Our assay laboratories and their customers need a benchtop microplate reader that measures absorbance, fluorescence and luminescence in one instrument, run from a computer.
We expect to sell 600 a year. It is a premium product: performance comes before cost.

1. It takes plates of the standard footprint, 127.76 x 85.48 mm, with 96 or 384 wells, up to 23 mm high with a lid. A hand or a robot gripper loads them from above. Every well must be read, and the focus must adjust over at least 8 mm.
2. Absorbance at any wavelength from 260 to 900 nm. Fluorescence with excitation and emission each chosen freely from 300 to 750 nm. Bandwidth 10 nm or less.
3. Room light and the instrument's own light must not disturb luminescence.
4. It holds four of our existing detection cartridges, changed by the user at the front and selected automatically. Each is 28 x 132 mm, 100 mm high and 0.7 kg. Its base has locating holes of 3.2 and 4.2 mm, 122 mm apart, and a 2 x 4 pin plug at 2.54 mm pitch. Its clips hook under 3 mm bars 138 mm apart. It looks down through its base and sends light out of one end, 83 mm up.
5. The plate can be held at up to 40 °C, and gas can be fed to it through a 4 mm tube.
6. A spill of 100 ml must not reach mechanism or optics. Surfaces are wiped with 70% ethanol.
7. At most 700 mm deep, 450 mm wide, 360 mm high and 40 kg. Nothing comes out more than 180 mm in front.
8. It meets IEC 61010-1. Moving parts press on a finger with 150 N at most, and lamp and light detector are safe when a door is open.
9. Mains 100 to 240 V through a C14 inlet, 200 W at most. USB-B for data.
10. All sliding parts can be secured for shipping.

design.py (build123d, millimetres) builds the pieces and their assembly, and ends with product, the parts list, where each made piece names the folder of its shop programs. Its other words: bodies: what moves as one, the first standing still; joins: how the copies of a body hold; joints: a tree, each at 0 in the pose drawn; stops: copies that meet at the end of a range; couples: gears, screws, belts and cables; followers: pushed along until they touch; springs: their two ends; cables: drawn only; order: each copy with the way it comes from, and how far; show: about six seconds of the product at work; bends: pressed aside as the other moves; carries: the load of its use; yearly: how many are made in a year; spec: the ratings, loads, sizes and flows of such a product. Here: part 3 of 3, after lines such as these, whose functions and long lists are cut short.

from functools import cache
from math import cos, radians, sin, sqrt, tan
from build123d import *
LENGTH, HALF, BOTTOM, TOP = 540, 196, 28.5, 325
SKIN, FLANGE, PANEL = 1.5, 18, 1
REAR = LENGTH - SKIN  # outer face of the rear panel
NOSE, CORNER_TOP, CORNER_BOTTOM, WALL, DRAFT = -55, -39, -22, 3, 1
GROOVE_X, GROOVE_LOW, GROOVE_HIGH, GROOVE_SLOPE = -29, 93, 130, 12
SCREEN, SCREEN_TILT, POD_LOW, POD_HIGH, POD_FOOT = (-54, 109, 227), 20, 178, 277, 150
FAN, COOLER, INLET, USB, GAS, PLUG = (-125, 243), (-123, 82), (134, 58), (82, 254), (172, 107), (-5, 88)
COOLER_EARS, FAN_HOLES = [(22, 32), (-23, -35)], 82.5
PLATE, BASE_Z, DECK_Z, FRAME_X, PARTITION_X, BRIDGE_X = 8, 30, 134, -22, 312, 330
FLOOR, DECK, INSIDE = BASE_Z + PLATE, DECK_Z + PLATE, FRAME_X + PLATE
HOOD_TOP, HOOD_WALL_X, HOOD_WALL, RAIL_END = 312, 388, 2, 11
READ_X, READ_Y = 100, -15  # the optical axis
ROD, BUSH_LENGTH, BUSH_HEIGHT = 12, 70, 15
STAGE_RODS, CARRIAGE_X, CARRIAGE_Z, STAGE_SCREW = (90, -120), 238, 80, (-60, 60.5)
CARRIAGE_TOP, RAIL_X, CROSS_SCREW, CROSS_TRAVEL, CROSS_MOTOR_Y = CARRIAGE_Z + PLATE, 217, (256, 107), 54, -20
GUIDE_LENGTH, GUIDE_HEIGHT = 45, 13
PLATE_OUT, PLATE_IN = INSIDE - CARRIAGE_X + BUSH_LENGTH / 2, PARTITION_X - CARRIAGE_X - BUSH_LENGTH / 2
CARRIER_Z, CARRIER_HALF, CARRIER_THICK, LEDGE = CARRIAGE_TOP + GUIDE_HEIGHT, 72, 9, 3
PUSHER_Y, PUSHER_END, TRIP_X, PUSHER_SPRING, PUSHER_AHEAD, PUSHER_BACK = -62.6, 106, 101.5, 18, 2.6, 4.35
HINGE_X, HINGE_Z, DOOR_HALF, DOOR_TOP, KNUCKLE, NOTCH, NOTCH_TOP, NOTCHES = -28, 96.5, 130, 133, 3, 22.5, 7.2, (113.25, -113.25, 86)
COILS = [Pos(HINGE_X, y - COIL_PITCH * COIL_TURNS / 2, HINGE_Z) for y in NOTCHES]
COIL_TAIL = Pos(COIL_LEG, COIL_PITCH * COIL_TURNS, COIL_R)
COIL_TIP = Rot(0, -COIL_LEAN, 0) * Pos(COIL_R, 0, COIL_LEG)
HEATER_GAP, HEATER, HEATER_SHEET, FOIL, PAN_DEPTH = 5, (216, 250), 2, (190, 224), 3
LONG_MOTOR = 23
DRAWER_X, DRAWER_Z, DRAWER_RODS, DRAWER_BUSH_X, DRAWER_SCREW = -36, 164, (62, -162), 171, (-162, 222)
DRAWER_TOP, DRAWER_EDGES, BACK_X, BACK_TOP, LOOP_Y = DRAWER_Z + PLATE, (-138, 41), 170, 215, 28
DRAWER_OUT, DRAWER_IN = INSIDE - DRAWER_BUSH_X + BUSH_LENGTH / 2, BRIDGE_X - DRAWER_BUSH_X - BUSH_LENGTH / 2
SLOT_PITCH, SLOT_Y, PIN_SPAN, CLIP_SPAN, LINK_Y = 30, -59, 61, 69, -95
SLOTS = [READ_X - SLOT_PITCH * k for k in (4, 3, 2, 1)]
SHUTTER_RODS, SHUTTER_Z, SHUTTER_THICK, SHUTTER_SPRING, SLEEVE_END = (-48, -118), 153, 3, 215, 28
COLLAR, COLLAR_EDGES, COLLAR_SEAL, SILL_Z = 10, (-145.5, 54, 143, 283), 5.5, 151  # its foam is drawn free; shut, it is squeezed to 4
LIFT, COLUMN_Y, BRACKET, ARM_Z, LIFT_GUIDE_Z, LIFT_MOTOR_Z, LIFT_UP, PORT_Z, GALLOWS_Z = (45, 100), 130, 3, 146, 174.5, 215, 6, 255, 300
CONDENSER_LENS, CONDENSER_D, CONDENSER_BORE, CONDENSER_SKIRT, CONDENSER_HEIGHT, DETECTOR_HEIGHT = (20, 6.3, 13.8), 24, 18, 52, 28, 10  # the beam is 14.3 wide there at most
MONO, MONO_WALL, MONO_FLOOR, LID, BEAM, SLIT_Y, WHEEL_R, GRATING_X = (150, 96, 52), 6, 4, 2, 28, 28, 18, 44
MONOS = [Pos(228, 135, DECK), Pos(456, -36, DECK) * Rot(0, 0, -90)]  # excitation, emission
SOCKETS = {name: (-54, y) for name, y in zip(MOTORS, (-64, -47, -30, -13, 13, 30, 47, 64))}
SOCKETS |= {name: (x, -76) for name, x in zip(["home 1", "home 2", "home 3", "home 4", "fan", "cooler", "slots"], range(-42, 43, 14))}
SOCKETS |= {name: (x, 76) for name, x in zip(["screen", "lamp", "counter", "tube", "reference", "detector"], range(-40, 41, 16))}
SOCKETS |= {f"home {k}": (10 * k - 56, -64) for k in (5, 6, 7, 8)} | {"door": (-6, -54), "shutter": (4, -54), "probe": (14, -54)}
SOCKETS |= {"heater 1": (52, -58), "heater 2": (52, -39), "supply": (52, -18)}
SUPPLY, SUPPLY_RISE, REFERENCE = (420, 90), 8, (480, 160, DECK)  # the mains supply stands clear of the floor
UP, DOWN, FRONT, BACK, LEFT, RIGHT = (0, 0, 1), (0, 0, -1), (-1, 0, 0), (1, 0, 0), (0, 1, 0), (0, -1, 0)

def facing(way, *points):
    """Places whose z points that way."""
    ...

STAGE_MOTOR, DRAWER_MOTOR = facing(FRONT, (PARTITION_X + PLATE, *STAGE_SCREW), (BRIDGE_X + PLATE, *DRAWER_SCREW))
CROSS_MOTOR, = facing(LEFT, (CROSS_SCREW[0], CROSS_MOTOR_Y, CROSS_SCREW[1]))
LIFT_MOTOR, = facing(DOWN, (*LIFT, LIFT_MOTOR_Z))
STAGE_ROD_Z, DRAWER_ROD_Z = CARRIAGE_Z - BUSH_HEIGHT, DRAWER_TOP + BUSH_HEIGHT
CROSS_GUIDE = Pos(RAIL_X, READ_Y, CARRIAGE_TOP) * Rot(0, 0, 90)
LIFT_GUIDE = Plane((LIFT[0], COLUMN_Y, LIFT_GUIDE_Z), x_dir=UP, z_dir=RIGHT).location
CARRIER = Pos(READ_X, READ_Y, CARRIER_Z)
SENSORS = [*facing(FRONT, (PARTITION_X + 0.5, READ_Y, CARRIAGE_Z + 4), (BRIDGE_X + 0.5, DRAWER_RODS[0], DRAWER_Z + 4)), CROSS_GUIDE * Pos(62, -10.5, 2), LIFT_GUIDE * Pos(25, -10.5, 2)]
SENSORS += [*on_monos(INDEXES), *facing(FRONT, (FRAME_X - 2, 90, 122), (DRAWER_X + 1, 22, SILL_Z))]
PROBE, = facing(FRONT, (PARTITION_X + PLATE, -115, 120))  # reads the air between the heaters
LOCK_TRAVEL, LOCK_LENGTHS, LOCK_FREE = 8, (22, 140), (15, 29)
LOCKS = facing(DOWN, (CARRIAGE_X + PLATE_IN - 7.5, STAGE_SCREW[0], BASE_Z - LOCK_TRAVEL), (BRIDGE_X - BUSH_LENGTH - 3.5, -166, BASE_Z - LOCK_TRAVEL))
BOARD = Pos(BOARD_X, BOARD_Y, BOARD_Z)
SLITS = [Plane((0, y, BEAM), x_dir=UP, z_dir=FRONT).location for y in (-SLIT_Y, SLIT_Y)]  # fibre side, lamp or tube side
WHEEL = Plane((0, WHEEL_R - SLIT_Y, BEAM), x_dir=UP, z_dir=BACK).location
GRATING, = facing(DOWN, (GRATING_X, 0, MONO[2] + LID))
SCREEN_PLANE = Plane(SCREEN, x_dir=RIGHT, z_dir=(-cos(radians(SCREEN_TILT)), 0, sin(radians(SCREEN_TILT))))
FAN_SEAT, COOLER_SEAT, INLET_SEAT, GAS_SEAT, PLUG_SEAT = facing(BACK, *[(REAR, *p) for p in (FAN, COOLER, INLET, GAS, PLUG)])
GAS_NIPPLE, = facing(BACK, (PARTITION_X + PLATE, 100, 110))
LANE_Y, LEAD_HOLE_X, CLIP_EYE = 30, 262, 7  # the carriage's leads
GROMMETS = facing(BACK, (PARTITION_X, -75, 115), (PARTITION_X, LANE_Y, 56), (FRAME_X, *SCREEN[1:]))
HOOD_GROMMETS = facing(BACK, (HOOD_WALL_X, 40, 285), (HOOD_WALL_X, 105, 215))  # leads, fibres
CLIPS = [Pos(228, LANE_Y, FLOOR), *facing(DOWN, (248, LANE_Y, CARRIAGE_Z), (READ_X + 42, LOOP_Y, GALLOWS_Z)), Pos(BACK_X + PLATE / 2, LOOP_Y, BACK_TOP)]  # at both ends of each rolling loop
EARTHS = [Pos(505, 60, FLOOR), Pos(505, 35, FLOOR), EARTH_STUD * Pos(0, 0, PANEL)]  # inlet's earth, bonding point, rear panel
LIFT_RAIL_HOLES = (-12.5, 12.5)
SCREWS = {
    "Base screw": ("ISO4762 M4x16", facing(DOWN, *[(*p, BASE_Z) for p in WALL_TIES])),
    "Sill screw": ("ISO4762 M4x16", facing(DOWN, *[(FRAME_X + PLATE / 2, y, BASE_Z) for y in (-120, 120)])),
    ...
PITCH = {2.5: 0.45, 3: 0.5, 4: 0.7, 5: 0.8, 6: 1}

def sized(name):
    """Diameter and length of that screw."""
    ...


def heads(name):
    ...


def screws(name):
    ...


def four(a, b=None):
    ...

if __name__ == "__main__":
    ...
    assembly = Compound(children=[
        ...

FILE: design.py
        *screws("Head screw"),  # Head screw
        *screws("Condenser screw"),  # Condenser screw
        *screws("Detector screw"),  # Detector screw
        *screws("Upper heater screw"),  # Upper heater screw
        *screws("Lower heater screw"),  # Lower heater screw
        *screws("Column screw"),  # Column screw
        *screws("Counter screw"),  # Counter screw
        *screws("Back screw"),  # Back screw
        *screws("Retainer screw"),  # Retainer screw
        *screws("Slot board screw"),  # Slot board screw
        *screws("Shutter screw"),  # Shutter screw
        *screws("Spring screw"),  # Spring screw
        *screws("Hinge screw"),  # Hinge screw
        *screws("Door stop screw"),  # Door stop screw
        *screws("Box screw"),  # Box screw
        *screws("Lid screw"),  # Lid screw
        *screws("Fibre screw"),  # Fibre screw
        *screws("Slit screw"),  # Slit screw
        *screws("Wheel motor screw"),  # Wheel motor screw
        *screws("Grating motor screw"),  # Grating motor screw
        *screws("Holder set screw"),  # Holder set screw
        *screws("Wheel set screw"),  # Wheel set screw
        *screws("Module screw"),  # Module screw
        *screws("Reference screw"),  # Reference screw
        *screws("Supply screw"),  # Supply screw
        *screws("Earth screw"),  # Earth screw
        *screws("Tray screw"),  # Tray screw
        *screws("Board screw"),  # Board screw
        *screws("Fascia screw"),  # Fascia screw
        *screws("Brow screw"),  # Brow screw
        *screws("Cap screw"),  # Cap screw
        *screws("Pod screw"),  # Pod screw
        *screws("Panel screw"),  # Panel screw
        *screws("Flange screw"),  # Flange screw
        *screws("Fan screw"),  # Fan screw
        *screws("Cooler screw"),  # Cooler screw
        *screws("Inlet screw"),  # Inlet screw
        *screws("Cover screw"),  # Cover screw
        *screws("Hem screw"),  # Hem screw
    ])


def copies(name, *numbers):
    """The names of those copies, or of all the screws of that job."""
    return [f"{name}-{k}" for k in numbers or range(1, len(heads(name)) + 1 if name in SCREWS else 2)]


def put(name, way, travel, *numbers):
    return {"put": copies(name, *numbers), "from": way, "travel": travel}


def drive(name, *numbers):
    """Puts those screws in along their own axis."""
    way = Plane(heads(name)[numbers[0] - 1 if numbers else 0]).z_dir
    return put(name, [round(v, 3) for v in way], list(sized(name))[1] + 1, *numbers)


def unit(first, second, way, travel, k=1):
    return {"put": [f"{first}-{k}", f"{second}-{k}"], "from": way, "travel": travel}


def group(name, steps, way, travel):
    return [{"group": name, "steps": steps}, {"put": ["@" + name], "from": way, "travel": travel}]


def start(name, k=1):
    return {"put": copies(name, k)}


def sensor_steps(name, k, nut, way):
    return [put(name, way, 22, k), put("Sensor nut", way, 22, nut)]


def rod_steps(way, *numbers):
    return [put("Rod washer", way, 3, *numbers), drive("Rod screw", *numbers)]


def wall_steps(k):
    return group(f"wall {k}", [start("Side wall", k), put("Light strip", FRONT, 5, 2 * k - 1), put("Light strip", BACK, 5, 2 * k), put("Wall liner", (RIGHT, LEFT)[k - 1], 8, k)], UP, 10)


def earth_steps(way, *numbers):
    return [put("Toothed washer", way, 10, *numbers), put("Earth tag", way, 10, *numbers)]


def mono_steps(k, inward, *module):
    """Monochromator k; inward points from its slits to its mirror, and module are the steps of its lamp or tube."""
    out, some = [-v for v in inward], lambda n: range(n * k - n + 1, n * k + 1)
    wheel = [start("Filter wheel", k), put("Order filter", inward, 5, *some(3)), drive("Wheel set screw", k)]
    lid = [start("Mono lid", k), unit("Grating motor", "Grating shaft", UP, 16, k), drive("Grating motor screw", *some(4)), put("Grating holder", DOWN, 10, k), drive("Holder set screw", k), put("Grating", DOWN, 30, k)]
    lid += [step for j in some(2) for step in sensor_steps("Home sensor", 4 + j, 4 + j, UP)]
    mirror = [*group(f"mirror {k}", [start("Mirror plate", k), put("Mirror", out, 5, k)], UP, 45), drive("Focus screw", *some(3)), drive("Mirror screw", k)]
    box = [
        start("Mono box", k), *mirror, put("Slit", out, 5, *some(2)), put("Fibre receptacle", out, 5, k), drive("Fibre screw", *some(2)), drive("Slit screw", *some(2)),
        unit("Wheel motor", "Wheel shaft", out, 18, k), drive("Wheel motor screw", *some(2)), *group(f"wheel {k}", wheel, inward, 10),
    ]
    return [*group(f"box {k}", box, UP, 60), drive("Box screw", *some(3)), *group(f"lid {k}", lid, UP, 45), drive("Lid screw", *some(4)), *module, drive("Module screw", *some(2))]


CARRIER_STEPS = [
    start("Carrier"), *group("pusher", [start("Pusher"), put("Trip pin", DOWN, 8)], UP, 20), put("Pusher spring", UP, 10), put("Keeper", UP, 5), drive("Keeper screw"),
    put("Runner", LEFT, 5), drive("Runner screw"), put("Cross link", LEFT, 10), drive("Cross link screw"), put("Cross nut", RIGHT, 10), drive("Cross nut screw"),
]
STAGE_STEPS = [
    start("Carriage"), put("Home sensor", DOWN, 12, 3), put("Sensor nut", DOWN, 12, 3), put("Cable clip", DOWN, 6, 2), put("Ball bush", DOWN, 10, 1, 2), drive("Stage bush screw"), put("Nut block", DOWN, 10), drive("Nut block screw"), put("Lead nut", BACK, 12, 1), drive("Stage nut screw"),
    unit("Cross rail", "Cross block", UP, 10), drive("Cross rail screw"), put("Stop pin", DOWN, 17, 1, 2), put("Motor plate", UP, 10), drive("Motor plate screw"),
    unit("Cross stepper", "Cross lead screw", RIGHT, 145), drive("Cross motor screw"), {"group": "carrier", "steps": CARRIER_STEPS}, {"put": ["@carrier"], "from": LEFT, "travel": 75}, drive("Carrier screw"), put("Stage rod", FRONT, 300, 1, 2),
]
LIFT_STEPS = [
    start("Lift column"), unit("Lift rail", "Lift block", RIGHT, 10), put("Cable clip", DOWN, 6, 3), *sensor_steps("Home sensor", 4, 4, LEFT), drive("Lift rail screw"),
    drive("Aiming screw"), put("Collimator", DOWN, 5), drive("Collimator screw"),
    *group("arm", [start("Head arm"), put("Lift nut", UP, 10), drive("Lift nut screw"), *group("barrel", [start("Lens barrel"), put("Lens", DOWN, 12), put("Lens ring", DOWN, 6)], UP, 30), drive("Head screw")], RIGHT, 20), drive("Arm screw"), unit("Lift stepper", "Lift lead screw", UP, 75), drive("Lift motor screw"),
]
DRAWER_STEPS = [
    start("Drawer floor"), put("Holder pin", UP, 8, 1, 2, 3, 4), put("Key pin", UP, 8, 1, 2, 3, 4), put("Retaining rod", UP, 5, 1, 2), put("Retainer washer", UP, 5, 1, 2, 3, 4), drive("Retainer screw"),
    *group("slot board", [start("Slot board"), put("Cartridge connector", UP, 5, 1, 2, 3, 4)], UP, 6), drive("Slot board screw"),
    put("Ball bush", UP, 10, 3, 4), drive("Drawer bush screw"), put("Drawer back", UP, 40), drive("Back screw"), put("Cable clip", UP, 6, 4), put("Lead nut", BACK, 12, 2), drive("Drawer nut screw"), put("Drawer rod", FRONT, 230, 1, 2),
]
FRAME_STEPS = [
    start("Front frame"), put("Sleeve", BACK, 24, 1, 2), put("Door seal", FRONT, 5), drive("Door stop screw"), *sensor_steps("Door sensor", 1, 9, BACK), put("Grommet", BACK, 10, 3),
    *group("collar", [start("Collar"), put("Shutter catch", FRONT, 7, 1, 2), *sensor_steps("Door sensor", 2, 10, FRONT), put("Shutter seal", FRONT, 5)], FRONT, 10), drive("Collar screw"),
    put("Hood seal", BACK, 5, 1), put("Top rail", BACK, 5), drive("Rail screw"), put("Cover pad", UP, 5),
    *group("door", [start("Plate door"), put("Door spring", DOWN, 15, 1, 2, 3), put("Hinge rod", LEFT, 275), put("Hinge block", LEFT, 12, 1), put("Hinge block", RIGHT, 12, 2)], FRONT, 15), drive("Hinge screw"),
    put("Shutter rod", FRONT, 285, 1, 2), put("Shutter spring", BACK, 220, 1, 2), put("Spring washer", BACK, 5, 1, 2), drive("Spring screw"), put("Shutter", FRONT, 5), drive("Shutter screw"),
]
REAR_STEPS = [
    start("Rear panel"), put("Cover nut", FRONT, 3, *range(1, 8)), put("Inlet nut", FRONT, 3, 1, 2), put("Earth stud", BACK, 11), *earth_steps(FRONT, 3), put("Earth nut", FRONT, 9),
    put("Fan", FRONT, 5), put("Filter mat", BACK, 5), put("Filter guard", BACK, 12), drive("Fan screw"),
    put("Exhaust fan", FRONT, 5), drive("Cooler screw"), put("Mains inlet", BACK, 40), drive("Inlet screw"), put("Gas coupling", BACK, 16), put("Gas nut", FRONT, 12), put("Hole plug", BACK, 6),
]
ORDER = [
    start("Base"), put("Foot", DOWN, 8, 1, 2, 3, 4), put("Heater pad", UP, 5, 3, 4), *group("pan", [start("Drip pan"), put("Pan standoff", UP, 10, 1, 2, 3, 4), put("Heater foil", DOWN, 8, 2)], UP, 10), drive("Lower heater screw"),
    put("Absorbance detector", UP, 10), drive("Detector screw"), *group("condenser", [start("Condenser"), put("Condenser lens", UP, 8)], UP, 10), drive("Condenser screw"),
    *wall_steps(1), *wall_steps(2), put("Partition", BACK, 10), drive("Base screw"), put("Home sensor", BACK, 10, 1), put("Sensor nut", BACK, 14, 1), put("Gas nipple", BACK, 6), put("Grommet", BACK, 10, 1, 2), put("Cable clip", UP, 6, 1),
    unit("Long stepper", "Long lead screw", BACK, 330), drive("Stage motor screw"), *group("stage", STAGE_STEPS, FRONT, 340), *rod_steps(BACK, 5, 6), put("Air probe", BACK, 120),
    put("Microplate", UP, 15), put("Supply spacer", UP, 5, 1, 2), put("Power supply", UP, 10), put("Supply washer", DOWN, 3, 1, 2), drive("Supply screw"), *earth_steps(UP, 1, 2), drive("Earth screw"),
    *group("deck", [start("Deck"), put("Light ring", UP, 6), put("Column dowel", UP, 10, 1, 2), put("Heater pad", DOWN, 5, 1, 2), *group("heater", [start("Heater plate", 1), put("Heater standoff", DOWN, 7, 1, 2, 3, 4), put("Heater foil", UP, 8, 1)], DOWN, 10), drive("Upper heater screw"),
                    put("Bridge", UP, 10), drive("Bridge screw"), put("Home sensor", BACK, 10, 2), put("Sensor nut", BACK, 14, 2), put("Reference detector", UP, 5), drive("Reference screw")], UP, 20), drive("Deck screw"),
    *group("lift", LIFT_STEPS, UP, 25), drive("Column screw"), unit("Long stepper", "Long lead screw", BACK, 330, 2), drive("Drawer motor screw"),
    *group("drawer", DRAWER_STEPS, FRONT, 360), *rod_steps(BACK, 7, 8), *group("frame", FRAME_STEPS, FRONT, 280), drive("Sill screw"), drive("Frame screw"), *rod_steps(FRONT, 1, 2, 3, 4),
    *group("fascia", [start("Fascia"), put("Lower trim", FRONT, 15)], FRONT, 60), drive("Fascia screw", 1, 3), drive("Fascia screw", 2, 4), put("Brow", FRONT, 60), drive("Brow screw"),
    *group("cap", [start("Top cap"), put("Name plate", FRONT, 5)], FRONT, 60), drive("Cap screw"), *group("screen", [start("Screen panel"), put("Touchscreen", BACK, 50)], FRONT, 40), drive("Pod screw"),
    *group("cartridge", [start("Cartridge"), put("Cartridge plug", DOWN, 12), put("Cartridge clip", LEFT, 5, 1), put("Cartridge clip", RIGHT, 5, 2)], UP, 20),
    *mono_steps(1, BACK, put("Flash lamp", FRONT, 3)), put("Photon counter", LEFT, 10), drive("Counter screw"), put("Port tube", RIGHT, 15),
    {"put": ["Hood-1"], "path": [[RAIL_END - INSIDE, 0, 0], [0, 0, 200]]}, drive("Hood screw", 1, 2, 3), drive("Hood screw", 4, 5, 6),
    *group("hood wall", [start("Hood wall"), put("Hood seal", FRONT, 5, 2), put("Hood grommet", BACK, 5, 1, 2)], UP, 180), drive("Hood wall screw"),
    *mono_steps(2, RIGHT, put("Tube seal", LEFT, 5), put("Photomultiplier", LEFT, 7)),
    *group("tray", [start("Board tray"), put("Tray nut", FRONT, 3, 1, 2, 3, 4), put("Board standoff", DOWN, 11, *range(1, 7)), put("Control board", UP, 5), drive("Board screw")], UP, 20), drive("Tray screw"),
    *group("rear", REAR_STEPS, BACK, 50), drive("Flange screw"), drive("Panel screw"), put("Cover", BACK, 545), drive("Cover screw"), put("Toothed washer", DOWN, 3, 4, 5, 6, 7), drive("Hem screw"),
    *group("front cover", [start("Front cover"), put("Magnet", BACK, 4, 1, 2, 3, 4)], FRONT, 25), put("Stage lock", DOWN, 25), put("Drawer lock", DOWN, 145),
]

BLUE, PALE, BLACK, ANODISED = "#39457e", "#e4e1d8", "#202124 paint", "#1c1c1e anodised"
MADE = {
    ("steel DC01", BLUE + " paint"): ["Cover"],
    ("steel DC01", BLACK): ["Shutter"],
    ("stainless steel 304", "stainless steel"): ["Rear panel", "Keeper", "Retaining rod", "Hinge rod", "Slit", "Pusher spring", "Shutter spring"],
    ("stainless spring steel 301", "stainless steel"): ["Door spring"],
    ("PC-ABS V0", BLUE + " plastic"): ["Fascia", "Brow"],
    ("aluminium 6063-T6", BLUE + " paint"): ["Plate door"],
    ("PC-ABS V0", PALE + " plastic"): ["Top cap", "Screen panel", "Front cover", "Lower trim"],
    ("PC-ABS V0", "#1b1b1d plastic"): ["Name plate"],
    ("aluminium 6061-T6", "aluminium"): ["Base"],
    ("aluminium 6061-T6", BLUE + " paint"): ["Hinge block"],
    ("aluminium 6061-T6", ANODISED): ["Front frame", "Side wall", "Partition", "Deck", "Bridge", "Carriage", "Nut block", "Motor plate", "Cross link", "Carrier", "Drawer floor", "Drawer back", "Top rail", "Collar", "Drip pan", "Lens barrel", "Condenser", "Port tube", "Mirror plate", "Mono box", "Grating holder", "Filter wheel"],
    ("aluminium 5052-H32", ANODISED): ["Heater plate", "Hood", "Hood wall", "Lift column", "Head arm", "Mono lid"],
    ("aluminium 5052-H32", "aluminium"): ["Board tray"],
    ("acetal (POM)", "white plastic"): ["Pusher"],
    ("acetal (POM)", "black plastic"): ["Runner"],
    ("phosphor bronze", "bronze"): ["Sleeve"],
    ("foam", "black foam"): ["Door seal", "Shutter seal", "Hood seal", "Light strip", "Cover pad", "Heater pad", "Wall liner", "Tube seal"],
    ("felt", "black felt"): ["Light ring"],
    ("FR4", "green plastic"): ["Control board", "Slot board"],
}


def thread(d, pitch, z0, z1, places=(Pos(),), male=False):
    return [{"male": male, "d": d, "pitch": pitch, "from": list((p * Pos(0, 0, z0)).position), "to": list((p * Pos(0, 0, z1)).position)} for p in places]


def bought(name, material, finish=None, grams=None, threads=None, **more):
    return {k: v for k, v in dict(bought=name, material=material, finish=finish or material, grams=grams, threads=threads, **more).items() if v}

def lead_stepper(name, size, d, pitch, length, grams):
    pattern, screw_d = (31, 3) if size == 17 else (23, 2.5)
    label = f"stepper motor NEMA {size} 24 V 4 W with lead screw {name}"
    return bought(label, "steel", BLACK, grams, thread(screw_d, PITCH[screw_d], 0, -5, four(pattern))), bought(label, "stainless steel", threads=thread(d, pitch, 3, length, male=True))


def shaft_unit(d, length, screw_d):
    return bought(f"hardened and ground shaft {d} x {length:g}, tapped ends", "steel", threads=thread(screw_d, PITCH[screw_d], 0, 12) + thread(screw_d, PITCH[screw_d], length, length - 12))


BOUGHT = {
    **dict(zip(["Long stepper", "Long lead screw"], lead_stepper("Tr8x8", 17, 8, 2, 328, 150))),
    **dict(zip(["Cross stepper", "Cross lead screw"], lead_stepper("Tr5x4", 11, 5, 2, 141, 110))),
    **dict(zip(["Lift stepper", "Lift lead screw"], lead_stepper("Tr5x1", 11, 5, 1, LIFT_MOTOR_Z - DECK - 2, 110))),
    "Lead nut": bought("flanged lead nut Tr8x8", "brass", threads=thread(8, 2, -10, 5)),
    "Cross nut": bought("flanged lead nut Tr5x4", "brass", threads=thread(5, 2, -PLATE, 3)),
    "Lift nut": bought("flanged lead nut Tr5x1", "brass", threads=thread(5, 1, 0, 11)),
    "Cross rail": bought("miniature linear guide 12 x 160", "stainless steel"),
    "Cross block": bought("miniature linear guide 12 x 160", "stainless steel", threads=thread(3, 0.5, GUIDE_HEIGHT, GUIDE_HEIGHT - 3.5, four(20))),
    "Lift rail": bought("miniature linear guide 12 x 57", "stainless steel", threads=thread(4, 0.7, 0, 6, [Pos(x - 1.5, 0) for x in LIFT_RAIL_HOLES])),
    "Lift block": bought("miniature linear guide 12 x 57", "stainless steel", threads=thread(3, 0.5, GUIDE_HEIGHT, GUIDE_HEIGHT - 3.5, four(20))),
    "Stage rod": shaft_unit(f"{ROD} h6", PARTITION_X + PLATE - FRAME_X, 5),
    "Drawer rod": shaft_unit(f"{ROD} h6", BRIDGE_X + PLATE - FRAME_X, 5),
    "Shutter rod": shaft_unit("8 f7", SLEEVE_END + SHUTTER_SPRING - DRAWER_X, 4),
    "Ball bush": bought("linear ball bearing block SC12LUU", "aluminium", grams=230, threads=thread(5, 0.8, 0, 11, four(50, 30.5))),
    "Grating motor": bought("stepper motor NEMA 11 with strain-wave gear 50:1 24 V 3 W", "steel", BLACK, 160, thread(2.5, 0.45, 0, -5, four(23))),
    "Grating shaft": bought("stepper motor NEMA 11 with strain-wave gear 50:1 24 V 3 W", "steel"),
    "Wheel motor": bought("stepper motor 25 mm 24 V 1 W", "steel", grams=35),
    "Wheel shaft": bought("stepper motor 25 mm 24 V 1 W", "steel"),
    "Foot": bought("rubber foot 40 x 30 with stud M6", "rubber", "black rubber", threads=thread(6, 1, 0, 7, male=True)),
    "Touchscreen": bought("touch display module 3.5 inch 5 V 1 W", "glass", "#14161c plastic", 55),
    **dict.fromkeys(["Home sensor", "Door sensor"], bought("inductive sensor M6, 2 mm on all metals, 24 V 0.2 W", "stainless steel", threads=thread(6, 1, 0, -20, male=True))),
    "Air probe": bought("thermistor probe M6, 3 x 110", "stainless steel", threads=thread(6, 1, 0, PLATE, male=True)),
    "Shutter catch": bought("pot magnet 10 x 4 with stud M3, 15 N", "steel", "zinc steel", threads=thread(3, 0.5, 0, -6, male=True)),
    **{name: bought(f"knurled screw M6x{length} with nylon patch", "steel", "zinc steel", threads=thread(6, 1, 0, -length, male=True)) for name, length in zip(["Stage lock", "Drawer lock"], LOCK_LENGTHS)},
    "Heater foil": bought("foil heater 24 V 40 W with thermistor, thermostat and thermal fuse", "silicone", "#b5651d plastic"),
    "Lens": bought("plano-convex fused silica lens 12.7, f 30", "glass", "clear"),
    "Condenser lens": bought("plano-convex fused silica lens 20, f 30", "glass", "clear"),
    "Lens ring": bought("lens retaining ring M14x0.5", "aluminium", BLACK, threads=thread(14, 0.5, -2.5, 0, male=True)),
    "Absorbance detector": bought("photodiode module with integrating amplifier and reset input 5 V 0.2 W", "aluminium", BLACK, 35, thread(3, 0.5, DETECTOR_HEIGHT, 2, four(32, 0)) + thread(4, 0.7, 0, 9, four(0, 30))),
    "Reference detector": bought("fibre photodiode module with integrating amplifier and reset input 5 V 0.2 W", "aluminium", BLACK, 45, thread(4, 0.7, 0, 10, four(0, 24))),
    "Collimator": bought("right-angle reflective fibre collimator, f 50", "aluminium", BLACK, 45, thread(3, 0.5, 0, -7)),
    "Photon counter": bought("photon counting module 5 V 0.5 W", "aluminium", BLACK, 130, thread(3, 0.5, 0, 7, four(28, 0))),
    "Flash lamp": bought("xenon flash and LED lamp module 24 V 5 W", "aluminium", grams=240),
    "Photomultiplier": bought("cooled photomultiplier module 24 V 10 W with gain and gate inputs", "aluminium", BLACK, 420),
    "Fibre receptacle": bought("SMA fibre receptacle", "stainless steel"),
    "Mirror": bought("concave mirror 66 x 30, f 126", "glass", "chrome"),
    "Grating": bought("holographic grating 25 x 25, 1200 lines a mm", "glass", "chrome"),
    "Order filter": bought("long-pass glass 7 x 2", "glass", "clear"),
    "Power supply": bought("enclosed power supply 100-240 V to 24 V 150 W", "aluminium", grams=480, threads=thread(3, 0.5, 0, 4, four(0, 78))),
    "Earth tag": bought("earth ring terminal M4", "brass"),
    "Toothed washer": bought("toothed washer DIN 6797 A 4.3", "stainless steel"),
    "Cable clip": bought("cable clip 8 with stud M3", "plastic", "black plastic", threads=thread(3, 0.5, 0, -5, male=True)),
    "Supply spacer": bought("spacer 20 x 3.2 x 8", "aluminium"),
    "Heater standoff": bought("STANDOFF M3x5", "stainless steel"),  # stainless, to keep the heat from the chassis
    "Pan standoff": bought("STANDOFF M3x8", "stainless steel"),
    "Fan": bought("fan 92 x 25, 24 V 2 W", "plastic", "black plastic", 90),
    "Filter guard": bought("fan filter guard 92", "plastic", "black plastic", threads=thread(4, 0.7, 0, 10, four(FAN_HOLES))),  # nuts under its snap-on grille
    "Filter mat": bought("fan filter mat 92", "foam", "#a79f94 foam"),
    "Exhaust fan": bought("round fan 60 x 15, 24 V 1 W", "plastic", "black plastic", 30, thread(3, 0.5, -PANEL, -9, [Pos(*p) for p in COOLER_EARS])),
    "Mains inlet": bought("mains inlet C14 250 V with switch and fuse 4 A slow", "plastic", "black plastic", 45),
    "Gas coupling": bought("push-in bulkhead coupling M8x1, 4 mm", "brass", BLACK, threads=thread(8, 1, 0, -14, male=True)),
    "Gas nipple": bought("push-in fitting M5, 4 mm", "brass", threads=thread(5, 0.8, 0, -5, male=True)),
    "Hole plug": bought("hole plug 12.7", "rubber", "black rubber"),
    "Grommet": bought("membrane grommet 20", "rubber", "black rubber"),  # drawn open; its membrane closes round the leads
    "Hood grommet": bought("membrane grommet 20 for sheet", "rubber", "black rubber"),
    "Rod washer": bought("wide washer ISO 7093 M5", "stainless steel"),
    "Retainer washer": bought("wide washer ISO 7093 M3", "stainless steel"),
    "Supply washer": bought("wide washer ISO 7093 M3", "stainless steel"),
    "Spring washer": bought("wide washer ISO 7093 M4", "stainless steel"),
    "Cartridge connector": bought("board connector, SMD pin socket 2 x 4, pitch 2.54, gold contacts, insertion force 12 N", "plastic", "black plastic", 0.8),
    "Microplate": bought("microplate 96 wells", "PS", "white plastic", 65, prop=True),
    "Cartridge": bought("detection cartridge", "aluminium", BLACK, 700, prop=True),
    "Cartridge plug": bought("detection cartridge connector, pin header 2 x 4, pitch 2.54, insertion force 12 N", "brass", grams=0.6, prop=True),
    "Cartridge clip": bought("detection cartridge clip", "spring steel", "stainless steel", flexible=True, prop=True),
    **{name: {"bought": size} for name, size in {
        "Magnet": "MAGNET 5x2", "Stop pin": "ISO2338 3x16", "Trip pin": "ISO2338 3x16", "Holder pin": "ISO2338 3x20", "Key pin": "ISO2338 4x20", "Column dowel": "ISO2338 3x12", "Board standoff": "STANDOFF M3x10",
        "Gas nut": "ISO4035 M8x1", "Sensor nut": "ISO4035 M6", "Cover nut": "CLINCH M4", "Inlet nut": "CLINCH M3", "Tray nut": "CLINCH M3",
        "Earth stud": "STUD M4x10", "Earth nut": "ISO4032 M4", **{name: size for name, (size, _) in SCREWS.items()}}.items()},
}


def each(*names):
    return [copy for name in names for copy in ([name] if name[-1].isdigit() else copies(name))]


def joined(kind, name, numbers, to):
    return [[copy, to, kind] for copy in copies(name, *numbers)]


def joint(name, kind, on, moves, at, axis, span=None, **more):
    return {"name": name, "type": kind, "on": on, "moves": moves, "at": list(at), "axis": list(axis), **({"range": span} if span else {}), **more}


def spindle(name, on, seat, span=None):
    """A motor's shaft, turning about the z of its seat."""
    return joint(name, "hinge", on, name, seat.position, [round(v) for v in Plane(seat).z_dir], span)


def cable(*points, d=2.5, finish="grey plastic", aside=0, body=None, moving=()):
    """A lead through these points, or so far beside them; then, over a rolling loop, through the points of a moving body."""
    through = []
    for on, run in (("frame", points), (body, moving)):
        line = [Vector(p) for p in run]
        for k, p in enumerate(line):
            way = (line[min(k + 1, len(line) - 1)] - line[max(k - 1, 0)]).normalized()
            through.append([on, list(p + way.cross(Vector(0.1, 0.1, 1)).normalized() * aside), list(way)])
    return {"d": d, "finish": finish, "through": through}


def eye(k, way):
    """Points that pass through that clip, along x or against it."""
    return [(CLIPS[k] * Pos(x * way, 0, CLIP_EYE)).position for x in (-7, 0, 7)]


def tail(seat, z, slack=15):
    """The last two points of a lead that ends on the back of a unit."""
    return [(seat * Pos(0, 0, z - slack)).position, (seat * Pos(0, 0, z)).position]


def lead(socket, *points, **loop):
    """Feed and return from that socket; its other cores, and the ties along the fixed runs, are left out"""
    plug = BOARD * Pos(*SOCKETS[socket], 8)
    return [cable(plug.position, (plug * Pos(0, 0, 25)).position, *points, d=1.5, finish=finish, aside=aside, **loop) for aside, finish in ((2, "red plastic"), (-2, "black plastic"))]


DROP = [(490, -72, 285), (519, -72, 240), (519, -72, 135), (490, -60, 112)]  # behind the deck, into the lower bay
HIGH, LOW = [[*DROP, *[(p * Pos(0, 0, z)).position for z in (38, 13, -7)]] for p in GROMMETS[:2]]  # and on through a grommet
TO_CARRIAGE = [*LOW, *eye(0, -1), (212, LANE_Y, 50)]
INTO_HOOD, FIBRE_GATE = [[(p * Pos(0, 0, z)).position for z in (14, 1, -12)] for p in HOOD_GROMMETS]
FORWARD = [*INTO_HOOD, (300, 66, 294), (170, 76, 294)]  # along the hood's roof
TO_FRAME = [*FORWARD, (110, 84, 294), (70, 88, 293), (28, 92, 278)]
FIBRE, EARTH = dict(d=3, finish="orange plastic"), dict(finish="green plastic")
COMMON = [(READ_X, READ_Y + y, GALLOWS_Z - 13.5) for y in (23, 45, 65)]  # straight for the plug; all fibres are fixed
EXIT, ENTRY = [[(m * SLITS[0] * Pos(0, 0, z)).position for z in (12, 30, 45)] for m in MONOS]
TO_REAR = [(250, 103, 262), (330, 105, 222), *FIBRE_GATE[::-1]]
TAGS = [(p * Pos(-4, 0, 1.3)).position for p in EARTHS]
SUPPLY_END, UNDER_DECK, OVER_BASE = SUPPLY[0] + 48.5, DECK_Z - 1.5, FLOOR + 1.5
CABLES = [
    *[cable((REAR - 36, y, INLET[1]), (485, y, INLET[1]), (SUPPLY_END, y, INLET[1]), finish=finish) for y, finish in ((INLET[0] + 10, "brown plastic"), (INLET[0], "blue plastic"))],
    cable((REAR - 36, INLET[0] - 17, INLET[1]), (488, 100, INLET[1]), (495, 70, 50), TAGS[0], **EARTH),
    cable((SUPPLY_END, INLET[0] - 10, 50), (480, 110, 48), (486, 50, 48), TAGS[1], **EARTH),
    cable(TAGS[1], (495, 25, 50), (515, 8, 55), TAGS[2], **EARTH),
    *lead("supply", (522, 90, 285), (522, 122, 240), (522, 122, 130), (490, 90, 62), (SUPPLY_END, 90, 60)),
    *lead("plate", *DROP, *tail(STAGE_MOTOR, -LONG_MOTOR)),
    *lead("cross", *TO_CARRIAGE, body="carriage", moving=[*eye(1, 1), (LEAD_HOLE_X, LANE_Y, 79), (LEAD_HOLE_X, LANE_Y, 84), (LEAD_HOLE_X, LANE_Y, 89), (250, 20, 92), (235, 0, 91), (235, -30, 91), (CROSS_SCREW[0] - 14, -40, 97)]),
    *lead("drawer", *INTO_HOOD, (368, -20, 278), (377, -125, 245), *tail(DRAWER_MOTOR, -LONG_MOTOR)),
    *lead("lift", *FORWARD, (70, 98, 293), *tail(LIFT_MOTOR, -32)),
    *lead("grating 1", *INTO_HOOD, (320, 100, 282), *tail(MONOS[0] * GRATING, -44, 25)),
    *lead("grating 2", *tail(MONOS[1] * GRATING, -44, 25)),
    *lead("wheel 1", *INTO_HOOD, (240, 95, 270), (200, 122, 215), *tail(MONOS[0] * WHEEL, -15, 10)),
    *lead("wheel 2", (403, 20, 268), (404, 12, 215), *tail(MONOS[1] * WHEEL, -15, 14)),
    *lead("home 1", *DROP, (400, READ_Y, 95), *tail(SENSORS[0], -20)),
    *lead("home 2", *INTO_HOOD, (366, 58, 250), (364, 62, 195), *tail(SENSORS[1], -20, 8)),
    *lead("home 3", *TO_CARRIAGE, body="carriage", moving=[*eye(1, 1), (258, 42, 66), (240, 47, 60), *tail(SENSORS[2], -20, 6)]),
    *lead("home 4", *INTO_HOOD, (220, 120, 294), (140, 162, 294), (58, 170, 280), *tail(SENSORS[3], -20)),
    *lead("home 5", *INTO_HOOD, (325, 110, 265), *tail(SENSORS[4], -20)),
    *lead("home 6", *INTO_HOOD, (260, 100, 268), *tail(SENSORS[5], -20)),
    *lead("home 7", (485, -95, 268), *tail(SENSORS[6], -20)),
    *lead("home 8", (403, -45, 270), (404, -45, 232), (430, -45.5, 228), *tail(SENSORS[7], -20, 8)),
    *lead("door", *HIGH, (298, -55, 128), (298, 95, 128), (260, 117, 125), (120, 117, 125), (35, 112, 124), *tail(SENSORS[8], -20)),
    *lead("shutter", *TO_FRAME, (6, 97, 200), (4, 92, 154), (4, 45, SILL_Z), *tail(SENSORS[9], -20, 10)),
    *lead("probe", *DROP, *tail(PROBE, -8)),
    *lead("fan", (490, -110, 270), *tail(FAN_SEAT, -26)),
    *lead("cooler", *DROP, *tail(COOLER_SEAT, -16)),
    *lead("slots", *FORWARD, (130, 58, 294), (124, 36, 293), *eye(2, 1), body="drawer", moving=[*eye(3, -1), (150, 15, 220), (140, -50, 212), (READ_X + 6, LINK_Y, 200), (READ_X + 6, LINK_Y, DRAWER_TOP + 2)]),
    *lead("screen", *TO_FRAME, (8, SCREEN[1], 240), *[(GROMMETS[2] * Pos(0, 0, z)).position for z in (16, 4, -4)], (SCREEN_PLANE.location * Pos(0, 0, -WALL - 7)).position),
    *lead("lamp", *INTO_HOOD, (240, 110, 288), (188, 160, 255), *tail(MONOS[0] * Pos(-45, SLIT_Y) * Rot(180, 0, 0), -48)),
    *lead("counter", *INTO_HOOD, (220, 120, 292), (155, 158, 280), (READ_X + 34, 160, 260), (READ_X + 19, 160, PORT_Z)),
    *lead("tube", (430, 120, 268), (435, 118, 222), (470, 60, 215), *tail(MONOS[1] * Pos(-75, SLIT_Y) * Rot(180, 0, 0), -48)),
    *lead("reference", (485, 135, 268), *tail(Pos(*REFERENCE) * Rot(180, 0, 0), -24)),
    *lead("detector", *LOW, (270, 5, 47), *[(x, READ_Y, OVER_BASE) for x in (235, 215, 190, READ_X + 20)]),
    *lead("heater 1", *HIGH, (290, -60, 128), *[(x, READ_Y, UNDER_DECK) for x in (240, 220, 200)], (READ_X + 90, READ_Y, DECK_Z - HEATER_GAP + 2.5)),
    *lead("heater 2", *LOW, (270, 12, 47), *[(x, 0, OVER_BASE) for x in (235, 215, 200)], (READ_X + 90, 0, FLOOR + HEATER_GAP - 2.5)),
    cable(*COMMON, (114, 92, 268), (128, 107, 222), (143, 107, 183), *EXIT[::-1], **FIBRE),  # one branched fibre bundle, drawn as three lines
    cable(*COMMON, (116, 88, 286), (160, 103, 283), *TO_REAR, (424, 78, 200), (428, 45, 178), *ENTRY[::-1], **FIBRE),
    cable(*EXIT, (142, 107, 192), (142, 106, 235), (185, 104, 262), *TO_REAR, (422, 128, 192), (430, 156, 162), *tail(facing(BACK, (*REFERENCE[:2], DECK + 12))[0], -20), **FIBRE),
    cable(*tail(GAS_SEAT, -14, 25)[::-1], (370, 100, 110), (GAS_NIPPLE * Pos(0, 0, 14)).position, d=4, finish="clear"),
]
LEAD, CROSS_LEAD, LIFT_LEAD = 8 / 360, 4 / 360, 1 / 360  # mm a degree
LIFT_DOWN = DECK - ARM_Z
OUT = {"plate motor": PLATE_OUT / LEAD}
product = {
    "name": "Multi-mode microplate reader",
    "yearly": 600,
    "pieces": {name: {"folder": name.lower().replace(" ", "_"), "material": material, "finish": finish} for (material, finish), names in MADE.items() for name in names} | BOUGHT,
    "bodies": {
        "frame": ["Base-1"],
        "carriage": each("Carriage", "Nut block", "Nut block screw", "Lead nut-1", "Stage nut screw", "Ball bush-1", "Ball bush-2", "Stage bush screw", "Cross rail", "Cross rail screw", "Stop pin-1", "Stop pin-2", "Home sensor-3", "Sensor nut-3", "Cable clip-2", "Motor plate", "Motor plate screw", "Cross stepper", "Cross motor screw"),
        "carrier": each("Carrier", "Runner", "Runner screw", "Cross block", "Carrier screw", "Keeper", "Keeper screw", "Cross link", "Cross link screw", "Cross nut", "Cross nut screw", "Pusher spring"),
        "pusher": each("Pusher", "Trip pin"),
        "microplate": each("Microplate"),
        "door": each("Plate door"),
        "drawer": each("Drawer floor", "Drawer back", "Back screw", "Ball bush-3", "Ball bush-4", "Drawer bush screw", "Lead nut-2", "Drawer nut screw", "Slot board", *copies("Cartridge connector", 1, 2, 3, 4), "Slot board screw", "Cable clip-4", "Retainer screw", *copies("Retainer washer", 1, 2, 3, 4), *copies("Retaining rod", 1, 2), *copies("Holder pin", 1, 2, 3, 4), *copies("Key pin", 1, 2, 3, 4)),
        "cartridge": each("Cartridge", "Cartridge plug", *copies("Cartridge clip", 1, 2)),
        "shutter": each("Shutter", "Shutter screw", "Spring screw", *copies("Shutter rod", 1, 2), *copies("Spring washer", 1, 2)),
        "front cover": each("Front cover", *copies("Magnet", 1, 2, 3, 4)),
        "head": each("Head arm", "Lift block", "Arm screw", "Lift nut", "Lift nut screw", "Lens barrel-1", "Lens-1", "Lens ring-1", "Head screw"),
        "stage lock": ["Stage lock-1"], "drawer lock": ["Drawer lock-1"],
        "plate motor": ["Long lead screw-1"], "drawer motor": ["Long lead screw-2"], "cross motor": ["Cross lead screw-1"], "lift motor": ["Lift lead screw-1"],
        **{f"grating {k}": [f"{name}-{k}" for name in ("Grating shaft", "Grating holder", "Grating", "Holder set screw")] for k in (1, 2)},
        **{f"wheel {k}": [f"Wheel shaft-{k}", f"Filter wheel-{k}", f"Wheel set screw-{k}", *copies("Order filter", 3 * k - 2, 3 * k - 1, 3 * k)] for k in (1, 2)},
    },
    "joins": [
        ["Name plate-1", "Top cap-1", "glue"], ["Lower trim-1", "Fascia-1", "glue"], ["Touchscreen-1", "Screen panel-1", "glue"], ["Door seal-1", "Front frame-1", "glue"], ["Port tube-1", "Photon counter-1", "glue"],
        ["Screen panel-1", "Fascia-1", "glue"], ["Hinge rod-1", "Hinge block-1", "glue"], ["Light ring-1", "Deck-1", "glue"], ["Condenser lens-1", "Condenser-1", "glue"],
        ["Shutter seal-1", "Collar-1", "glue"], ["Hood seal-1", "Front frame-1", "glue"], ["Hood seal-2", "Hood wall-1", "glue"], ["Cover pad-1", "Top rail-1", "glue"], ["Tube seal-1", "Mono box-2", "glue"],
        *joined("glue", "Heater pad", (1, 2), "Deck-1"), *joined("glue", "Heater pad", (3, 4), "Base-1"), ["Heater foil-1", "Heater plate-1", "glue"], ["Heater foil-2", "Drip pan-1", "glue"],
        *joined("press", "Heater standoff", (1, 2, 3, 4), "Heater plate-1"), *joined("press", "Pan standoff", (1, 2, 3, 4), "Drip pan-1"), *joined("press", "Column dowel", (1, 2), "Deck-1"),
        *joined("press", "Key pin", (1, 2, 3, 4), "Drawer floor-1"), *joined("snap", "Hood grommet", (1, 2), "Hood wall-1"), ["Grommet-3", "Front frame-1", "snap"],
        ["Trip pin-1", "Pusher-1", "press"], ["Earth stud-1", "Rear panel-1", "press"], ["Hole plug-1", "Rear panel-1", "snap"], *joined("snap", "Grommet", (1, 2), "Partition-1"),
        *joined("glue", "Magnet", (1, 2, 3, 4), "Front cover-1"), *joined("press", "Stop pin", (1, 2), "Carriage-1"), *joined("press", "Holder pin", (1, 2, 3, 4), "Drawer floor-1"), *joined("glue", "Sleeve", (1, 2), "Front frame-1"),
        *joined("press", "Cover nut", range(1, 8), "Rear panel-1"), *joined("press", "Inlet nut", (1, 2), "Rear panel-1"), *joined("press", "Board standoff", range(1, 7), "Board tray-1"), *joined("press", "Tray nut", range(1, 5), "Board tray-1"),
        *joined("solder", "Cartridge connector", (1, 2, 3, 4), "Slot board-1"), ["Cartridge plug-1", "Cartridge-1", "solder"],
        *joined("glue", "Cartridge clip", (1, 2), "Cartridge-1"),  # they come fastened to the cartridge
        *[j for k in (1, 2) for j in (
            *joined("glue", "Order filter", range(3 * k - 2, 3 * k + 1), f"Filter wheel-{k}"),
            *joined("glue", "Light strip", (2 * k - 1, 2 * k), f"Side wall-{k}"), [f"Wall liner-{k}", f"Side wall-{k}", "glue"], [f"Mirror-{k}", f"Mirror plate-{k}", "glue"], [f"Grating-{k}", f"Grating holder-{k}", "glue"])],
    ],
    "joints": [
        spindle("plate motor", "frame", STAGE_MOTOR, [PLATE_OUT / LEAD, PLATE_IN / LEAD]),
        spindle("cross motor", "carriage", CROSS_MOTOR, [-CROSS_TRAVEL / CROSS_LEAD, CROSS_TRAVEL / CROSS_LEAD]),
        spindle("drawer motor", "frame", DRAWER_MOTOR, [DRAWER_OUT / LEAD, DRAWER_IN / LEAD]),
        spindle("lift motor", "frame", LIFT_MOTOR, [LIFT_DOWN / LIFT_LEAD, LIFT_UP / LIFT_LEAD]),
        *[spindle(f"{name} {k + 1}", "frame", MONOS[k] * seat) for name, seat in (("grating", GRATING), ("wheel", WHEEL)) for k in (0, 1)],
        joint("plate", "slide", "frame", "carriage", (CARRIAGE_X, STAGE_RODS[0], STAGE_ROD_Z), BACK, [PLATE_OUT, PLATE_IN]),
        joint("cross", "slide", "carriage", "carrier", CROSS_GUIDE.position, LEFT, [-CROSS_TRAVEL, CROSS_TRAVEL]),
        joint("drawer", "slide", "frame", "drawer", (DRAWER_BUSH_X, DRAWER_RODS[1], DRAWER_ROD_Z), BACK, [DRAWER_OUT, DRAWER_IN]),
        joint("lift", "slide", "frame", "head", LIFT_GUIDE.position, UP, [LIFT_DOWN, LIFT_UP]),
        joint("door", "hinge", "frame", "door", (HINGE_X, 0, HINGE_Z), RIGHT, [0, 107]),
        joint("pusher", "slide", "carrier", "pusher", (CARRIER * Pos(80, PUSHER_Y, 6)).position, BACK, [0, PUSHER_BACK]),  # with no plate it runs 2.6 further, to the other end of its slot
        joint("shutter", "slide", "frame", "shutter", (0, SHUTTER_RODS[0], SHUTTER_Z), BACK, [DRAWER_OUT, 0]),
        *[joint(name, "screw", "frame", name, seat.position, UP, [-360 * free, 360 * LOCK_TRAVEL], pitch=1, comes_out=True, after=parked)
          for name, seat, free, parked in zip(("stage lock", "drawer lock"), LOCKS, LOCK_FREE, ({"plate motor": PLATE_IN / LEAD}, {"drawer motor": DRAWER_IN / LEAD}))],
        joint("microplate", "slide", "carrier", "microplate", CARRIER.position, UP, [0, 30], comes_out=True, holds_by="hand", after=OUT),
        joint("cartridge", "slide", "drawer", "cartridge", (SLOTS[2], SLOT_Y, DRAWER_TOP), UP, [0, 30], comes_out=True, holds_by="hand", after={"drawer motor": DRAWER_OUT / LEAD}),  # seated, it is its clips that hold it
        joint("front cover", "slide", "shutter", "front cover", (NOSE, 0, 210), FRONT, [0, 12], loose=True),
    ],
    "stops": [
        {"joint": "plate", "at": PLATE_OUT, "between": ["Carriage-1", "Front frame-1"]}, {"joint": "plate", "at": PLATE_IN, "between": ["Carriage-1", "Partition-1"]},
        {"joint": "cross", "at": -CROSS_TRAVEL, "between": ["Cross block-1", "Stop pin-1"]}, {"joint": "cross", "at": CROSS_TRAVEL, "between": ["Cross block-1", "Stop pin-2"]},
        {"joint": "drawer", "at": DRAWER_OUT, "between": ["Drawer floor-1", "Front frame-1"]}, {"joint": "drawer", "at": DRAWER_IN, "between": ["Drawer floor-1", "Bridge-1"]},
        {"joint": "lift", "at": LIFT_DOWN, "between": ["Head arm-1", "Deck-1"]}, {"joint": "lift", "at": LIFT_UP, "between": ["Head arm-1", "Lift column-1"]},
        {"joint": "shutter", "at": 0, "between": ["Shutter-1", "Shutter catch-1"]}, {"joint": "door", "at": 0, "between": ["Plate door-1", "Door stop screw-1"]},
        *[{"joint": name.lower(), "at": 360 * LOCK_TRAVEL, "between": [f"{name}-1", "Base-1"]} for name in ("Stage lock", "Drawer lock")],
        {"joint": "microplate", "at": 0, "between": ["Microplate-1", "Carrier-1"]}, {"joint": "cartridge", "at": 0, "between": ["Cartridge-1", "Drawer floor-1"]},
    ],
    "couples": [
        {"follows": "plate", "drive": "plate motor", "ratio": LEAD, "starts": 4, "between": ["Lead nut-1", "Long lead screw-1"]},
        {"follows": "drawer", "drive": "drawer motor", "ratio": LEAD, "starts": 4, "between": ["Lead nut-2", "Long lead screw-2"]},
        {"follows": "cross", "drive": "cross motor", "ratio": -CROSS_LEAD, "starts": 2, "between": ["Cross nut-1", "Cross lead screw-1"]},
        {"follows": "lift", "drive": "lift motor", "ratio": LIFT_LEAD, "between": ["Lift nut-1", "Lift lead screw-1"]},
    ],
    "followers": [
        {"joint": "door", "between": ["Plate door-1", "Runner-1"], "toward": -1},
        {"joint": "pusher", "between": ["Trip pin-1", "Front frame-1"], "toward": -1},
        {"joint": "shutter", "between": ["Shutter-1", "Drawer floor-1"], "toward": 1},
    ],
    "bends": [["Cartridge clip-1", "Retaining rod-2"], ["Cartridge clip-2", "Retaining rod-1"]],
    "springs": [
        *[{"copy": f"Door spring-{k}", "from": ["frame", list((p * COIL_TAIL).position)], "to": ["door", list((p * COIL_TIP).position)]} for k, p in enumerate(COILS, 1)],
        {"copy": "Pusher spring-1", "from": ["carrier", list((CARRIER * Pos(PUSHER_END + PUSHER_SPRING, PUSHER_Y, LEDGE + 2.9)).position)], "to": ["pusher", list((CARRIER * Pos(PUSHER_END, PUSHER_Y, LEDGE + 2.9)).position)]},
        *[{"copy": f"Shutter spring-{k + 1}", "from": ["frame", [SLEEVE_END, y, SHUTTER_Z]], "to": ["shutter", [SLEEVE_END + SHUTTER_SPRING, y, SHUTTER_Z]]} for k, y in enumerate(SHUTTER_RODS)],
    ],
    "cables": CABLES,
    "order": ORDER,
    "show": [
        {"move": OUT, "seconds": 1.5}, {"move": {"plate motor": 0}, "seconds": 1.5}, {"light": True, "seconds": 0.3},
        {"move": {"cross motor": 49.5 / CROSS_LEAD, "grating 1": 15}, "seconds": 0.6}, {"move": {"cross motor": 0, "grating 1": 0}, "seconds": 0.6},
        {"move": {"drawer motor": DRAWER_OUT / LEAD}, "seconds": 1.3}, {"move": {"drawer motor": 0}, "seconds": 1.2},
    ],
    "carries": [{"on": ["Carrier-1"], "newtons": 3}, {"on": ["Drawer floor-1"], "newtons": 28}],
    "spec": {
        "size": [620, 2 * HALF, TOP], "grams": 35000, "volts": 230, "watts": 150,
        "mates": [["Carrier-1", "SBS nest"], ["Microplate-1", "SBS plate"], ["Microplate-1", "wells 96"]],
        "wetted": ["Microplate-1"], "meets": ["water"], "range_c": [15, 45], "hot": {"Heater foil-1": 55, "Heater foil-2": 55},
        "work": [
            {"drive": "plate motor", "by": "motor", "out": "plate", "travel": PLATE_IN - PLATE_OUT, "newtons": 35, "rated": 170},
            {"drive": "cross motor", "by": "motor", "out": "cross", "travel": 2 * CROSS_TRAVEL, "newtons": 5, "rated": 50},
            {"drive": "drawer motor", "by": "motor", "out": "drawer", "travel": DRAWER_IN - DRAWER_OUT, "newtons": 35, "rated": 170},
            {"drive": "lift motor", "by": "motor", "out": "lift", "travel": LIFT_UP - LIFT_DOWN, "newtons": 3, "rated": 50},
        ],
        "acts": [
            {"act": "cartridge in its slot", "joint": "cartridge", "from": 30, "to": 0, "grip": "Cartridge-1", "at": [SLOTS[2], SLOT_Y, DRAWER_TOP + 85], "hold": "Base-1", "source": "worked",
             "by": [["Cartridge clip-1", "Retaining rod-2"], ["Cartridge clip-2", "Retaining rod-1"], ["Cartridge plug-1", "Cartridge connector-3"], "contacts of the bought connector"],
             "curve": [[30, -7], [5, -7], [4, -4], [3.5, 10], [1, 16], [0, 10]]},
            {"act": "plate in nest", "joint": "microplate", "from": 30, "to": 0, "grip": "Microplate-1", "at": [READ_X, READ_Y, CARRIER_Z + 13], "hold": "Base-1", "source": "worked",
             "by": [["Microplate-1", "Carrier-1"]], "curve": [[30, -0.6], [6, -0.6], [1, -0.4], [0, 1]]},
            {"act": "lift plate out", "joint": "microplate", "from": 0, "to": 30, "grip": "Microplate-1", "at": [READ_X, READ_Y, CARRIER_Z + 13], "hold": "Base-1", "source": "worked",
             "by": [["Microplate-1", "Carrier-1"]], "curve": [[0, 0.9], [6, 0.7], [30, 0.65]]},
            {"act": "pull front cover off", "joint": "front cover", "from": 0, "to": 12, "grip": "Front cover-1", "at": [NOSE, 0, GROOVE_HIGH + 4], "hold": "Base-1", "source": "worked",
             "by": copies("Magnet", 1, 2, 3, 4), "curve": [[0, 24], [1, 7], [3, 1], [8, 0.3], [12, 0.1]]},
            *[{"act": f"set {name.lower()}", "joint": name.lower(), "from": 0, "to": 360 * LOCK_TRAVEL, "grip": f"{name}-1", "at": list((seat * Pos(0, 0, 3)).position), "hold": "Base-1", "source": "worked",
               "by": [[f"{name}-1", plate], "nylon patch"], "curve": [[0, 120], [360 * LOCK_TRAVEL - 10, 120], [360 * LOCK_TRAVEL, 300]]} for name, seat, plate in zip(("Stage lock", "Drawer lock"), LOCKS, ("Base-1", "Deck-1"))],
            {"act": "hold plate door open", "joint": "door", "from": 0, "to": 85, "grip": "Plate door-1", "at": [HINGE_X, 0, GROOVE_HIGH - 1], "hold": "Base-1", "source": "worked",
             "by": copies("Door spring", 1, 2, 3), "curve": [[0, 0.8], [3, 3], [45, 4], [85, 5]]},
        ],
    },
}
